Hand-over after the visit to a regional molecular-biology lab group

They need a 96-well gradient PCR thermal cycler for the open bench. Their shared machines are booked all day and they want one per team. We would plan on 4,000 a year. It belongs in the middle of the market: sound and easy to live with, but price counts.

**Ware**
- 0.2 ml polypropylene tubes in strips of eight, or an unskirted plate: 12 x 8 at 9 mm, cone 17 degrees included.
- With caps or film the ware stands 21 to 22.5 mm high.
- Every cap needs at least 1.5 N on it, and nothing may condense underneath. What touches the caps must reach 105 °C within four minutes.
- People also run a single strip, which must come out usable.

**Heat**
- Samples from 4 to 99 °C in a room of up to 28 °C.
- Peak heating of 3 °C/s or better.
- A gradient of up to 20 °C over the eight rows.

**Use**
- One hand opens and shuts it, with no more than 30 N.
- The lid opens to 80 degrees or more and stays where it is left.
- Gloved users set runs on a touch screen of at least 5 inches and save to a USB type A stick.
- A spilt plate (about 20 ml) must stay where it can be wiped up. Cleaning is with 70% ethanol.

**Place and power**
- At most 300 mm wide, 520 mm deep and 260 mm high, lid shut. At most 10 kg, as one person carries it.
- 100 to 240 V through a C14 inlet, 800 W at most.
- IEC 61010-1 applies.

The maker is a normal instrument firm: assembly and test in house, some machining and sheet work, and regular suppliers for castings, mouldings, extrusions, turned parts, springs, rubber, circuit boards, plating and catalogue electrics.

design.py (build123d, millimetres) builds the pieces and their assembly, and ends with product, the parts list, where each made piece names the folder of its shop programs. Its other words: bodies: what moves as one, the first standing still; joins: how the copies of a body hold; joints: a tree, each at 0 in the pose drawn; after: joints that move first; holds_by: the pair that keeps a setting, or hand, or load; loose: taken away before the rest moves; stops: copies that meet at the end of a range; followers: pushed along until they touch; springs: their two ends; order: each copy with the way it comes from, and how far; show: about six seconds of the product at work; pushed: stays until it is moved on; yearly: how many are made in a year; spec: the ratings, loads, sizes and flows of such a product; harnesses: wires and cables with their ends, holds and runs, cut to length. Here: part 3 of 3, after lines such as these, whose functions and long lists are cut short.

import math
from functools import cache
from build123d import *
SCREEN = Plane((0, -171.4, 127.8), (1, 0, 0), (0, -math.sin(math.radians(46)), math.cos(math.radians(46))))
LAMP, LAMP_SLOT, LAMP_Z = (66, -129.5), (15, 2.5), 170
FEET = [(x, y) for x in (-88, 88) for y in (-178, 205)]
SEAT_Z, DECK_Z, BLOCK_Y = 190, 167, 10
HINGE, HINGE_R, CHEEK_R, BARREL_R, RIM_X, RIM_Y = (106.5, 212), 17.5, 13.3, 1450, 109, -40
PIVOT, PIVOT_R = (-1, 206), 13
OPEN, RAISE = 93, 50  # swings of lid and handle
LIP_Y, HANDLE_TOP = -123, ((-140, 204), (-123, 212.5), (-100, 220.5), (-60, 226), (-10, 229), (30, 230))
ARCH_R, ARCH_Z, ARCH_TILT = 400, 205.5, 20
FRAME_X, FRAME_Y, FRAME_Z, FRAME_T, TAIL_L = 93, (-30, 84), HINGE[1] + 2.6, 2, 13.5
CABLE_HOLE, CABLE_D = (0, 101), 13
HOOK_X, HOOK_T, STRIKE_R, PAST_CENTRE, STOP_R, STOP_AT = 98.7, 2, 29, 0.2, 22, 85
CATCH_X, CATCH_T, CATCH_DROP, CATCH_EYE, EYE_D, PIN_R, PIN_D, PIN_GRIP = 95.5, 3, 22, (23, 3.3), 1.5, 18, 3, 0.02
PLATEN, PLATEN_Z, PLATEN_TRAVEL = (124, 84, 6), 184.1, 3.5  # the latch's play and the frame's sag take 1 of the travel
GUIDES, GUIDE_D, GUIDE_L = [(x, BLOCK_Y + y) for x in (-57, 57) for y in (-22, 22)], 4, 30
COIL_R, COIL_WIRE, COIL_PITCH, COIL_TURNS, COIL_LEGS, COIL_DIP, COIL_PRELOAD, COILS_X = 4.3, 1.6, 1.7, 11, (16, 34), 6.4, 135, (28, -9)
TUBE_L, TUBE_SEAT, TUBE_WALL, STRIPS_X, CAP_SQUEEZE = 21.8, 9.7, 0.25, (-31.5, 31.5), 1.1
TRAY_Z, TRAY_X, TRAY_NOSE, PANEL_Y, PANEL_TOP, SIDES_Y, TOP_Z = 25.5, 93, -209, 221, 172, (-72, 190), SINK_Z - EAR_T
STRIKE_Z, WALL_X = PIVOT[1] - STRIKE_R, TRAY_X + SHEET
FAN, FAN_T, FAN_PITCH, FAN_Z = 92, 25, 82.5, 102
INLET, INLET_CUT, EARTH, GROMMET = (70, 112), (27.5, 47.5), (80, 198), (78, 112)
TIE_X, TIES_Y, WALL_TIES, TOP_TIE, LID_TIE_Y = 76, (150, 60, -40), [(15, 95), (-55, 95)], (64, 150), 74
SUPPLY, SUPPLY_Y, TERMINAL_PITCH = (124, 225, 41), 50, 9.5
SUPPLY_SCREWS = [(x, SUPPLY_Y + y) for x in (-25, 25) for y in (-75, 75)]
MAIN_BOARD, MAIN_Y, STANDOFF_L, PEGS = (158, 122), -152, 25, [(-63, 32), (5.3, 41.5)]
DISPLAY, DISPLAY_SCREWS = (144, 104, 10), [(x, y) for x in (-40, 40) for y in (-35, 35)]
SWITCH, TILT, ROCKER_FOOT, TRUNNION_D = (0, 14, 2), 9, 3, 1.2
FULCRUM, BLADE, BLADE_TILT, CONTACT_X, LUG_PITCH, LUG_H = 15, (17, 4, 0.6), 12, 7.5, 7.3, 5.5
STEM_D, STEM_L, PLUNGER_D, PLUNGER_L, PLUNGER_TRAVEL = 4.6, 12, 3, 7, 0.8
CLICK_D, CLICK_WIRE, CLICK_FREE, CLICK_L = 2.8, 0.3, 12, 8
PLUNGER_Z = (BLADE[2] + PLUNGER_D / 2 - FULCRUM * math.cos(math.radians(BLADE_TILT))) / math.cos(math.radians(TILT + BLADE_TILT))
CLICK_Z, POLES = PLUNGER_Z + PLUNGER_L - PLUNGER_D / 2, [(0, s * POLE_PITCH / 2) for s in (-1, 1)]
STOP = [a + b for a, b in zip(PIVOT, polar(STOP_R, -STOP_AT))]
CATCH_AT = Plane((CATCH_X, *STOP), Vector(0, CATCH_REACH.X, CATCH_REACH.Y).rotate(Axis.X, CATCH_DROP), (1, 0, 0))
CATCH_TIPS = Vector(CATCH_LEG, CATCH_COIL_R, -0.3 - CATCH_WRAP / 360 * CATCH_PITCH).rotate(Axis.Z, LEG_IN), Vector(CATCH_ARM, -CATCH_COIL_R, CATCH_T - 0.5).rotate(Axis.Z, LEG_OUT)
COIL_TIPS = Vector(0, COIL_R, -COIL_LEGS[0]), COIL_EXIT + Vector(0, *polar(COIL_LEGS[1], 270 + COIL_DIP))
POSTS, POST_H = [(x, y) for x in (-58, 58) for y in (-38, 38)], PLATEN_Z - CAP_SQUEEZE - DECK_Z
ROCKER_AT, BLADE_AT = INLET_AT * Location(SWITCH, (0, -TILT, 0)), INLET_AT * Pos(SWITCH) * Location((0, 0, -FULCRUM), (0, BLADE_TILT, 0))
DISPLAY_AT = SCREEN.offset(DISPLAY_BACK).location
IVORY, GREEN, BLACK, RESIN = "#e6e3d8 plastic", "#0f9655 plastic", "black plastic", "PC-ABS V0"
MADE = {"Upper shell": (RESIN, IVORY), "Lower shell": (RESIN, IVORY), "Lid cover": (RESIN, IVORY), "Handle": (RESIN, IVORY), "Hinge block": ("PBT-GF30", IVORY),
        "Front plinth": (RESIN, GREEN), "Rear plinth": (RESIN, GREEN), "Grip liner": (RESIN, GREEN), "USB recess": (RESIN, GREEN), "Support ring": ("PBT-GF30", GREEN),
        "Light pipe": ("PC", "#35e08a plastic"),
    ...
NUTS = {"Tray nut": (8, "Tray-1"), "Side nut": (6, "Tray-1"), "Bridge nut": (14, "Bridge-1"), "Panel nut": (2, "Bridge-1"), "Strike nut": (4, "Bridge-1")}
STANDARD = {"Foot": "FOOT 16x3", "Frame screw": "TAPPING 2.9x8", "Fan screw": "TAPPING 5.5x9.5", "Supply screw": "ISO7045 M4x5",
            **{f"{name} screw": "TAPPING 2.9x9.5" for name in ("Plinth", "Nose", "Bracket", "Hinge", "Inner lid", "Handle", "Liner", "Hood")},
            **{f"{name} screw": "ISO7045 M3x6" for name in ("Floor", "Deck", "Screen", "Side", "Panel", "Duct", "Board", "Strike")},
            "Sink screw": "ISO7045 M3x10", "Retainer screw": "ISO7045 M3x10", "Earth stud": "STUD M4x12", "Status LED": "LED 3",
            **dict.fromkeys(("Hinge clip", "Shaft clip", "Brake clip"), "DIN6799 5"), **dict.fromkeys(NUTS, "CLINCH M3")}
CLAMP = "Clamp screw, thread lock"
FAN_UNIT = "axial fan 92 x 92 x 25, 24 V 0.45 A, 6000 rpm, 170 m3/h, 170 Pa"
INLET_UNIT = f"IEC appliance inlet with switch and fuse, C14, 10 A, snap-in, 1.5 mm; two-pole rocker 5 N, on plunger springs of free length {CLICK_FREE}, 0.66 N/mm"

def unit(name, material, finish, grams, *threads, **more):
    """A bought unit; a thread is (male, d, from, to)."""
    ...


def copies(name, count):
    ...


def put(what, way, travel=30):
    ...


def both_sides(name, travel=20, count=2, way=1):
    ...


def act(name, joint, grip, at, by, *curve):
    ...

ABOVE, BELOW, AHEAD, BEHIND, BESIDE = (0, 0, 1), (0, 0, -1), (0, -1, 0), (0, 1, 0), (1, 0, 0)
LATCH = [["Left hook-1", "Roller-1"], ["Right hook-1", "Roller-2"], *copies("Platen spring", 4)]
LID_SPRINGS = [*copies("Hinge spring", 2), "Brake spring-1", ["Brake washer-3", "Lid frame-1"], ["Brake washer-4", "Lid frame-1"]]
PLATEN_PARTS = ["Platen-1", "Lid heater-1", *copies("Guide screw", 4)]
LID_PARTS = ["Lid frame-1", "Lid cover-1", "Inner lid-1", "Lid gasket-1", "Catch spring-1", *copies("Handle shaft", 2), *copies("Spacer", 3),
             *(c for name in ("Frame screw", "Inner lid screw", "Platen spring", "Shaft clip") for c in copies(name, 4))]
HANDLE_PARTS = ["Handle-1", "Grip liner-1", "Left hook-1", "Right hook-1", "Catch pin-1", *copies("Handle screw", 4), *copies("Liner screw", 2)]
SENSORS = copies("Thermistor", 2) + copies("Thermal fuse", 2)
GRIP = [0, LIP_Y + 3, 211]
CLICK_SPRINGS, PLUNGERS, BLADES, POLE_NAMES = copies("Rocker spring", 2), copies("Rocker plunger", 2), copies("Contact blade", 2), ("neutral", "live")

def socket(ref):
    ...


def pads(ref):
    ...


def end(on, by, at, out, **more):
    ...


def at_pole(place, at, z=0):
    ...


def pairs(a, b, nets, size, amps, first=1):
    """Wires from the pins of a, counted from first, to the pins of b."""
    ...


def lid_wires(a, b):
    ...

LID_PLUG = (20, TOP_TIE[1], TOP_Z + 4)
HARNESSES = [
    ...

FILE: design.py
    {"name": "Sensors", "after": "@stack", "ends": {"in": socket("J5"), **{name: pads(ref) for name, ref in (("TA", "J3"), ("TB", "J4"), ("TS", "J5"))}},
     "holds": {"y": {"at": [-15, -80, 128], "along": [0, 1, 1]}},
     "runs": [{"via": ["in", 125, [-21, -160, 85], "y"], "cover": "twisted"}, ["y", 41, "TA"], ["y", 55, "TB"], ["y", 40, "TS"]],
     "wires": [wire for k, name in enumerate(("TA", "TB", "TS")) for wire in pairs("in", name, f"{name}:white GND:black", "AWG26", 0.001, 2 * k + 1)]},
    {"name": "Screen", "after": "@stack", "ends": {"out": socket("J6"), "screen": end("Touch screen-1", "JST XH 4", (DISPLAY_AT * Pos(0, 0, -4)).position, -SCREEN.z_dir, row=[1, 0, 0])},
     "runs": [["out", 130, [18, -150, 80], [20, -130, 92], "screen"]], "wires": pairs("out", "screen", "+5V:red GND:black TX:yellow RX:green", "AWG24", 0.5)},
    {"name": "Lamp", "after": "@top", "ends": {"out": socket("J7"), "led": end("Status LED-1", "solder", (LAMP[0], LAMP[1] + 10.9, LAMP_Z - 0.5), BEHIND, pitch=2.5, row=[1, 0, 0], after="Status LED-1")},
     "holds": {"tape": {"by": "tape", "on": "Touch screen-1", "at": list((DISPLAY_AT * Pos(60, 0, -1.1)).position), "along": list(SCREEN.y_dir), "after": "@screen"}},
     "runs": [["out", 95, [64, -178, 80], "tape", 85, [62, -112, 155], "led"]], "wires": pairs("out", "led", "LAMP+:red LAMP-:black", "AWG26", 0.014)},
    {"name": "Lid feed", "after": "Grommet-1",
     "ends": {"pair": end("Bridge-1", "Micro-Fit 2x2", LID_PLUG, (1, 0, 0), mates="Lid.pair"), "out": {**socket("J3"), "after": "@bridge"}},
     "holds": {"top": {"tie": "Bridge-1", "at": [*TOP_TIE, TOP_Z + 2.4], "along": list(BESIDE)},
               **{f"w{k}": {"tie": "Bridge-1", "at": [TRAY_X - 2.4, *at], "along": list(AHEAD)} for k, at in enumerate(WALL_TIES)}},
     "runs": [{"via": ["pair", 38, "top", 200, [82, 134, 166], [*GROMMET, TOP_Z + 8], [*GROMMET, TOP_Z - 12], [80, 90, 108], "w0", 71, "w1", 90, [80, -100, 95], "out"], "cover": "braid"}],
     "wires": lid_wires("pair", "out")},
    {"name": "Lid", "after": "@lid",
     "ends": {"heater": end("Lid heater-1", "lead", (0, BLOCK_Y + 30, PLATEN_Z + PLATEN[2] + 2), BEHIND), "pair": end("Bridge-1", "Micro-Fit 2x2", LID_PLUG, (-1, 0, 0), mates="Lid feed.pair", after="@top")},
     "holds": {"lid": {"tie": "Lid frame-1", "at": [0, LID_TIE_Y, FRAME_Z - 2.4], "along": list(BEHIND), "after": "Lid frame-1"}},
     "runs": [["heater", 55, "lid"], {"via": ["lid", 215, [*CABLE_HOLE, SEAT_Z], [-14, 108, 166], [-30, 135, 160], "pair"], "cover": "braid"}],
     "wires": lid_wires("heater", "pair")}]

product = {
    "name": "96-well gradient PCR thermal cycler",
    "yearly": 4000,
    "pieces": {
        **{name: {"folder": name.lower().replace(" ", "_"), "material": material, "finish": finish} for name, (material, finish) in MADE.items()},
        **{name: {"bought": size} for name, size in STANDARD.items()},
        "Touch screen": unit("5.7 inch VGA TFT display module with touch panel, 5 V 2.5 W", "glass and steel", "#2f3850 plastic", 210, *((False, 3, (*at, 0), (*at, 6)) for at in DISPLAY_SCREWS)),
        "Power supply": unit("mains power supply 24 V 600 W, 25 A, in a vented case, input 100 to 240 V with active PFC", "aluminium", "aluminium", 980, *((False, 4, (x, y - SUPPLY_Y, 0), (x, y - SUPPLY_Y, 4)) for x, y in SUPPLY_SCREWS)),
        "Fan": unit(FAN_UNIT, "pbt, glass-filled", BLACK, 75), "Fan rotor": unit(FAN_UNIT, "pbt, glass-filled, on a steel ring magnet", "dark grey plastic", 50),
        "Mains inlet": unit(INLET_UNIT, "pa6", BLACK, 27), "Mains rocker": unit(INLET_UNIT, "pc", BLACK, 1.5),
        "Rocker spring": unit(INLET_UNIT, "spring steel", "zinc steel", 0.04), "Rocker plunger": unit(INLET_UNIT, "pa66", "white plastic", 0.05),
        "Contact blade": unit(INLET_UNIT, "copper, with silver contacts", "copper", 0.55),
        "Peltier module": unit("Peltier module 35 x 35 x 3.6 with centre hole, thermal cycling grade, edge-sealed, 12 V 10 A, 1.1 ohm", "alumina and bismuth telluride", "white ceramic", 17),
        "Graphite foil": unit("graphite thermal pad 110 x 74 x 0.2", "graphite", "dark grey paint", 3),
        "Thermistor": unit("NTC thermistor 10k, 0.1 K, with insulated leads", "epoxy", BLACK, 0.1),
        "Lid heater": unit("polyimide film heater 24 V 96 W with thermistor and thermal fuse", "polyimide", "#c8862a plastic", 6),
        "Grommet": unit("rubber grommet for a 16 mm hole, 16 x 12, 1.5 mm panel", "rubber", "black rubber", 1.4, flexible=True),
        "Thermal fuse": unit("thermal fuse 128 C 15 A, axial, in an insulating sleeve", "ceramic", "white ceramic", 1),
        "Clamp washer": unit("large or penny washer ISO7093 M3, 9 x 0.8, zinc steel", "zinc steel", "zinc steel", 0.35),
        "Clamp spring": unit("stack of 3 x 3 disc springs 8 x 3.2 x 0.5, free length 5.1, 960 N at 4.7", "spring steel", "blackened steel", 1.5),
        "Brake spring": unit("stack of 6 disc springs DIN 2093 B 12.5 x 6.2 x 0.5, free length 5.1, 255 N at 3.8", "spring steel", "blackened steel", 2.2),
        "Brake washer": unit("bronze thrust washer 6.2 x 13 x 0.5", "phosphor bronze", "bronze", 0.45),
        "Catch pin": unit("hardened dowel pin 3 m6 x 8, steel, ISO 8734", "hardened steel, 60 HRC", "ground steel", 0.44),
        CLAMP: {"bought": "ISO4762 M3x25", "material": "stainless steel 304", "finish": "stainless steel"},
        "Earth nut": unit("serrated flange nut M4, class 8, zinc plated", "zinc steel", "zinc steel", 1.3, (False, 4, (0, 0, 0), (0, 0, 4.6))),
        "Standoff": unit("brass board pillar M3 x 25, male-female", "brass", "brass", 5.6, (True, 3, (0, 0, 0), (0, 0, -6)), (False, 3, (0, 0, STANDOFF_L), (0, 0, STANDOFF_L - 6))),
        "Guide screw": unit("precision shoulder screw 4 x 30, M3 x 4 with locking patch, stainless", "stainless steel 303", "stainless steel", 4, (True, 3, (0, 0, 0), (0, 0, -4))),
        "Roller screw": unit("precision shoulder screw 4 x 5, M3 x 4 with locking patch, hardened stainless", "stainless steel 420", "stainless steel", 1.3, (True, 3, (0, 0, 0), (0, 0, -4))),
        "Coil spacer": unit("round spacer 15 long, bore 6.2, outside 10, nylon", "pa6", "white plastic", 0.8),
        "Spacer": unit("round spacer 5.5 long, bore 6.2, outside 10, nylon", "pa6", "white plastic", 0.3),
        "Tube strip": unit("strip of 8 capped PCR tubes, 0.2 ml", "PP", "clear", 1.6, prop=True)},
    "bodies": {"base": ["Tray-1"], "lid": LID_PARTS, "platen": PLATEN_PARTS, "rotor": ["Fan rotor-1"], "rocker": ["Mains rocker-1", *CLICK_SPRINGS], "ring": ["Support ring-1"],
               **{f"{pole} plunger": [c] for pole, c in zip(POLE_NAMES, PLUNGERS)}, **{f"{pole} blade": [c] for pole, c in zip(POLE_NAMES, BLADES)},
               "handle": HANDLE_PARTS, "catch": ["Catch-1"], "left roller": ["Roller-1"], "right roller": ["Roller-2"], "left strip": ["Tube strip-1"], "right strip": ["Tube strip-2"]},
    "joins": [*([c, "Front plinth-1" if y < 0 else "Rear plinth-1", "glue"] for c, (x, y) in zip(copies("Foot", 4), FEET)),
              *([c, "Upper shell-1", "press"] for c in copies("Deck plug", 6)),
              *([c, "Upper shell-1", "glue"] for c in ("USB recess-1", "Light pipe-1")), ["Status LED-1", "Light pipe-1", "glue"],
              ["Mains inlet-1", "Tray-1", "snap"], ["Grommet-1", "Bridge-1", "snap"], ["Earth stud-1", "Tray-1", "press"],  # the stud is clinched
              *([c, "Block board-1", "solder"] for c in copies("Peltier module", 6) + SENSORS),
              ["Catch pin-1", "Right hook-1", "press"], *([c, sheet, "press"] for name, (count, sheet) in NUTS.items() for c in copies(name, count)),  # the nuts are clinched
              *([c, "Block-1", "glue"] for c in SENSORS), ["Block board-1", "Heat sink-1", "glue"],  # thermal epoxy, and a film that seals under the board
              ["Screen seal-1", "Upper shell-1", "glue"], *([c, "Upper shell-1", "glue"] for c in copies("Strike seal", 2)), ["Lid gasket-1", "Inner lid-1", "glue"], ["Lid heater-1", "Platen-1", "glue"]],
    "joints": [
        {"name": "lid", "type": "hinge", "on": "base", "moves": "lid", "at": [0, *HINGE], "axis": [-1, 0, 0], "range": [0, OPEN], "after": {"handle": RAISE}, "holds_by": ["Brake washer-3", "Lid frame-1"]},
        {"name": "handle", "type": "hinge", "on": "lid", "moves": "handle", "at": [0, *PIVOT], "axis": [-1, 0, 0], "range": [0, RAISE], "holds_by": "hand"},  # only while raised over the shut lid, whence it falls back on the rollers; flush, the hooks hold it past centre, and with the lid open the catch does
        {"name": "catch", "type": "hinge", "on": "lid", "moves": "catch", "at": [CATCH_X, *STOP], "axis": [-1, 0, 0], "range": [0, CATCH_DROP], "after": {"handle": RAISE, "lid": OPEN}},
        *({"name": name, "type": "hinge", "on": "base", "moves": name, "at": [s * HOOK_X, PIVOT[0], STRIKE_Z], "axis": [1, 0, 0]} for name, s in (("left roller", -1), ("right roller", 1))),
        {"name": "platen", "type": "slide", "on": "lid", "moves": "platen", "at": [0, BLOCK_Y, PLATEN_Z], "axis": [0, 0, -1], "range": [0, PLATEN_TRAVEL], "holds_by": "load"},  # the caps push it back
        *({"name": name, "type": "slide", "on": "base", "moves": name, "at": [x, BLOCK_Y, DECK_Z], "axis": [0, 0, 1], "range": [0, 300], "loose": True, "after": {"handle": RAISE, "lid": OPEN}}
          for name, x in zip(("left strip", "right strip", "ring"), (*STRIPS_X, 0))),
        {"name": "fan", "type": "hinge", "on": "base", "moves": "rotor", "at": [0, PANEL_Y, FAN_Z], "axis": [0, 1, 0]},
        {"name": "switch", "type": "hinge", "on": "base", "moves": "rocker", "at": list(ROCKER_AT.position), "axis": [0, 0, 1], "range": [0, 2 * TILT], "holds_by": [PLUNGERS[0], BLADES[0]]},
        *({"name": f"{pole} plunger", "type": "slide", "on": "rocker", "moves": f"{pole} plunger", "at": at_pole(ROCKER_AT, at, PLUNGER_Z), "axis": list(Plane(ROCKER_AT).z_dir), "range": [0, PLUNGER_TRAVEL]}
          for pole, at in zip(POLE_NAMES, POLES)),
        *({"name": f"{pole} blade", "type": "hinge", "on": "base", "moves": f"{pole} blade", "at": at_pole(BLADE_AT, at), "axis": [0, 0, -1], "range": [0, 2 * BLADE_TILT]} for pole, at in zip(POLE_NAMES, POLES))],
    # Both tails, both hooks and all four guide screws stop alike, and one of each is named
    "stops": [{"joint": "lid", "at": OPEN, "between": ["Lid frame-1", "Hinge block-1"]}, *({"joint": "handle", "at": at, "between": ["Right hook-1", "Handle shaft-2"]} for at in (0, RAISE)),
              {"joint": "catch", "at": CATCH_DROP, "between": ["Catch-1", "Catch pin-1"]},
              {"joint": "platen", "at": PLATEN_TRAVEL, "between": ["Guide screw-1", "Lid frame-1"]},
              *({"joint": "switch", "at": at, "between": ["Mains rocker-1", "Mains inlet-1"]} for at in (0, 2 * TILT))],
    "followers": [{"joint": "catch", "between": ["Catch-1", "Strike-2"], "toward": 1},
                  *({"joint": f"{pole} blade", "between": [c, "Mains rocker-1"], "pushed": True} for pole, c in zip(POLE_NAMES, BLADES)),
                  *({"joint": f"{pole} plunger", "between": pair, "toward": -1} for pole, *pair in zip(POLE_NAMES, PLUNGERS, BLADES))],
    "springs": [*({"copy": c, "from": ["platen", [*at, PLATEN_Z + PLATEN[2]]], "to": ["lid", [*at, FRAME_Z]]} for c, at in zip(copies("Platen spring", 4), GUIDES)),
                *({"copy": c, "from": ["base", list(COIL_TIPS[0] + (x, *HINGE))], "to": ["lid", list(COIL_TIPS[1] + (x, *HINGE))]} for c, x in zip(copies("Hinge spring", 2), COILS_X)),
                *({"copy": c, "from": [f"{pole} plunger", at_pole(ROCKER_AT, at, CLICK_Z)], "to": ["rocker", at_pole(ROCKER_AT, at, CLICK_Z + CLICK_L)]} for c, pole, at in zip(CLICK_SPRINGS, POLE_NAMES, POLES)),
                {"copy": "Catch spring-1", **{word: [part, list(CATCH_AT.from_local_coords(tip))] for word, part, tip in zip(("from", "to"), ("lid", "catch"), CATCH_TIPS)}}],
    "harnesses": HARNESSES,
    "order": [
        {"put": ["Tray-1"]}, put(["Earth stud-1", *copies("Tray nut", 8)[4:]], BELOW), put(copies("Tray nut", 4), ABOVE), *both_sides("Side nut", 10, 6, -1),
        put("Power supply-1", ABOVE, 60), put(copies("Supply screw", 4), BELOW),
        put(copies("Standoff", 4), ABOVE), put("Main board-1", ABOVE), put(copies("Board screw", 4), ABOVE),
        put(["Fan-1", "Fan rotor-1"], ABOVE, 130), put(copies("Fan screw", 4), BEHIND), put(["Mains inlet-1", "Mains rocker-1", *CLICK_SPRINGS, *PLUNGERS, *BLADES], BEHIND, 40), put("Earth nut-1", ABOVE),
        put("Terminal hood-1", ABOVE, 60), put(copies("Hood screw", 2), BELOW),
        {"group": "bridge", "steps": [
            {"put": ["Bridge-1"]}, put(copies("Bridge nut", 4), ABOVE), put(copies("Bridge nut", 14)[4:], BELOW), put(copies("Panel nut", 2), AHEAD), *both_sides("Strike nut", 10, 4, -1),
            put("Grommet-1", ABOVE), put("Duct-1", BELOW, 130), put(copies("Duct screw", 4), BELOW)]},
        put("@bridge", ABOVE, 160), *both_sides("Side screw", count=6), put(copies("Panel screw", 2), BEHIND),
        {"group": "stack", "steps": [
            {"put": ["Heat sink-1"]}, put("Block board-1", ABOVE), put("Graphite foil-1", ABOVE), put(copies("Peltier module", 6), ABOVE), put("Graphite foil-2", ABOVE),
            put(SENSORS, ABOVE), put("Block-1", ABOVE), *(put(copies(name, 6), BELOW, 70) for name in ("Clamp washer", "Clamp spring", CLAMP)),
            put(["Block seal-1", "Board seal-1"], ABOVE), put("Retainer-1", ABOVE), put(copies("Retainer screw", 4), ABOVE)]},
        put("@stack", ABOVE, 80), put(copies("Sink screw", 4), ABOVE), put("Deck seal-1", ABOVE),
        {"group": "top", "steps": [
            {"put": ["Upper shell-1"]}, put("Light pipe-1", BELOW), put("Status LED-1", BELOW), put("Screen seal-1", -SCREEN.z_dir), put(copies("Strike seal", 2), BELOW),
            {"group": "screen", "steps": [{"put": ["Touch screen-1"]}, put("Screen bracket-1", -SCREEN.z_dir), put(copies("Screen screw", 4), -SCREEN.z_dir)]},
            put("@screen", BELOW, 150), put(copies("Bracket screw", 4), BELOW), {"put": ["USB recess-1"], "path": [[0, 3, 0], [0, 0, -40]]},
            {"group": "lid", "steps": [
                {"put": ["Platen-1"]}, put("Lid heater-1", ABOVE), put(copies("Platen spring", 4), ABOVE),
                put("Lid frame-1", ABOVE), put(copies("Guide screw", 4), ABOVE, 45), put(copies("Handle shaft", 2), BESIDE, 220),
                *both_sides("Spacer", count=3), put("Catch spring-1", BESIDE), put("Catch-1", BESIDE),
                {"group": "hook", "steps": [{"put": ["Right hook-1"]}, put("Catch pin-1", BESIDE)]}, put("@hook", BESIDE), put("Left hook-1", (-1, 0, 0)), put(copies("Shaft clip", 4), BELOW),
                put(copies("Hinge spring", 2), BELOW), put("Hinge block-1", BELOW), put(["Coil spacer-1", *copies("Brake washer", 4)], ABOVE), put("Brake spring-1", ABOVE),
                put("Hinge rod-1", BESIDE, 220), put([*copies("Hinge clip", 2), "Brake clip-1"], BEHIND),
                put("Lid cover-1", ABOVE, 50), put(copies("Frame screw", 4), BELOW, 50), put("Inner lid-1", BELOW, 50), put(copies("Inner lid screw", 4), BELOW), put("Lid gasket-1", BELOW),
                {"group": "handle", "steps": [{"put": ["Handle-1"]}, put("Grip liner-1", BELOW), put(copies("Liner screw", 2), BELOW)]}, put("@handle", ABOVE, 50), put(copies("Handle screw", 4), BELOW)]},
            put("@lid", ABOVE, 80), put(copies("Hinge screw", 4), BELOW)]},
        put("@top", ABOVE, 200), put(copies("Deck screw", 6), ABOVE), put(copies("Deck plug", 6), ABOVE, 20),  # the lid is swung open from here on
        *({"group": f"strike {k}", "steps": [{"put": [f"Strike-{k}"]}, put(f"Roller-{k}", (s, 0, 0)), put(f"Roller screw-{k}", (s, 0, 0))]} for k, s in ((1, -1), (2, 1))),

        *(put(f"@strike {k}", ABOVE, 100) for k in (1, 2)), *both_sides("Strike screw", 12, 4),
        put("Lower shell-1", BELOW, 180), put(copies("Floor screw", 4) + copies("Nose screw", 2), BELOW, 70),
        put(["Front plinth-1", "Rear plinth-1"], BELOW), put(copies("Plinth screw", 4), BELOW), put(copies("Foot", 4), BELOW),
        put("Support ring-1", ABOVE), put(copies("Tube strip", 2), ABOVE)],
    "show": [{"move": {"switch": 2 * TILT}, "seconds": 0.3}, {"light": True, "seconds": 0.5}, {"move": {"handle": RAISE}, "seconds": 0.8}, {"move": {"lid": OPEN, "platen": PLATEN_TRAVEL}, "seconds": 1.2},
             {"move": {"left strip": 30}, "seconds": 0.5}, {"move": {"left strip": 0}, "seconds": 0.5}, {"move": {"lid": 0, "platen": 0}, "seconds": 1.2}, {"move": {"handle": 0}, "seconds": 0.8},
             {"move": {"fan": 1440}, "seconds": 1, "steady": True}],
    "spec": {"size": [260, 470, 230], "grams": 8500, "volts": 230, "watts": 700, "range_c": [4, 100], "hot": {"Lid heater-1": 110, "Block-1": 100},
             "mates": [["Block-1", "tube 0.2 hole"], ["Block-1", "pitch 9"]], "wetted": copies("Tube strip", 2), "meets": ["water", "ethanol"],
             "acts": [act("key press", "switch", "Mains rocker-1", [INLET[0] - 7, PANEL_Y + 6, INLET[1] + SWITCH[1]], [*CLICK_SPRINGS, *map(list, zip(PLUNGERS, BLADES))], (0, 5), (7, 4), (11, -1), (2 * TILT, -2)),
                      act("lid latch", "handle", "Handle-1", GRIP, LATCH, (0, 9), (8, 9), (18, -7), (32, -12), (39, 1), (RAISE, 1)),
                      act("open the lid", "lid", "Grip liner-1", [0, LIP_Y + 1.5, ARCH_Z - 0.5], LID_SPRINGS, (3, 3.5), (45, 3.5), (OPEN, 1.5)),
                      act("tube from hole", "left strip", "Tube strip-1", [STRIPS_X[0], BLOCK_Y, PLATEN_Z - 3], [["Tube strip-1", "Block-1"]], (0, 0.02), (30, 0.02)),
                      act("lift", "ring", "Support ring-1", [POSTS[0][0], BLOCK_Y + POSTS[0][1], PLATEN_Z - 4], [], (0, 0.25), (30, 0.25)),
                      act("shut the lid", "lid", "Handle-1", GRIP, LID_SPRINGS, (OPEN, 4), (45, 1.5), (3, 2)),
                      act("press the handle flush", "handle", "Handle-1", GRIP, LATCH, (RAISE, -0.5), (39, -0.5), (32, 16), (23, 17), (18, 15), (8, 1), (0, 1))]},
}
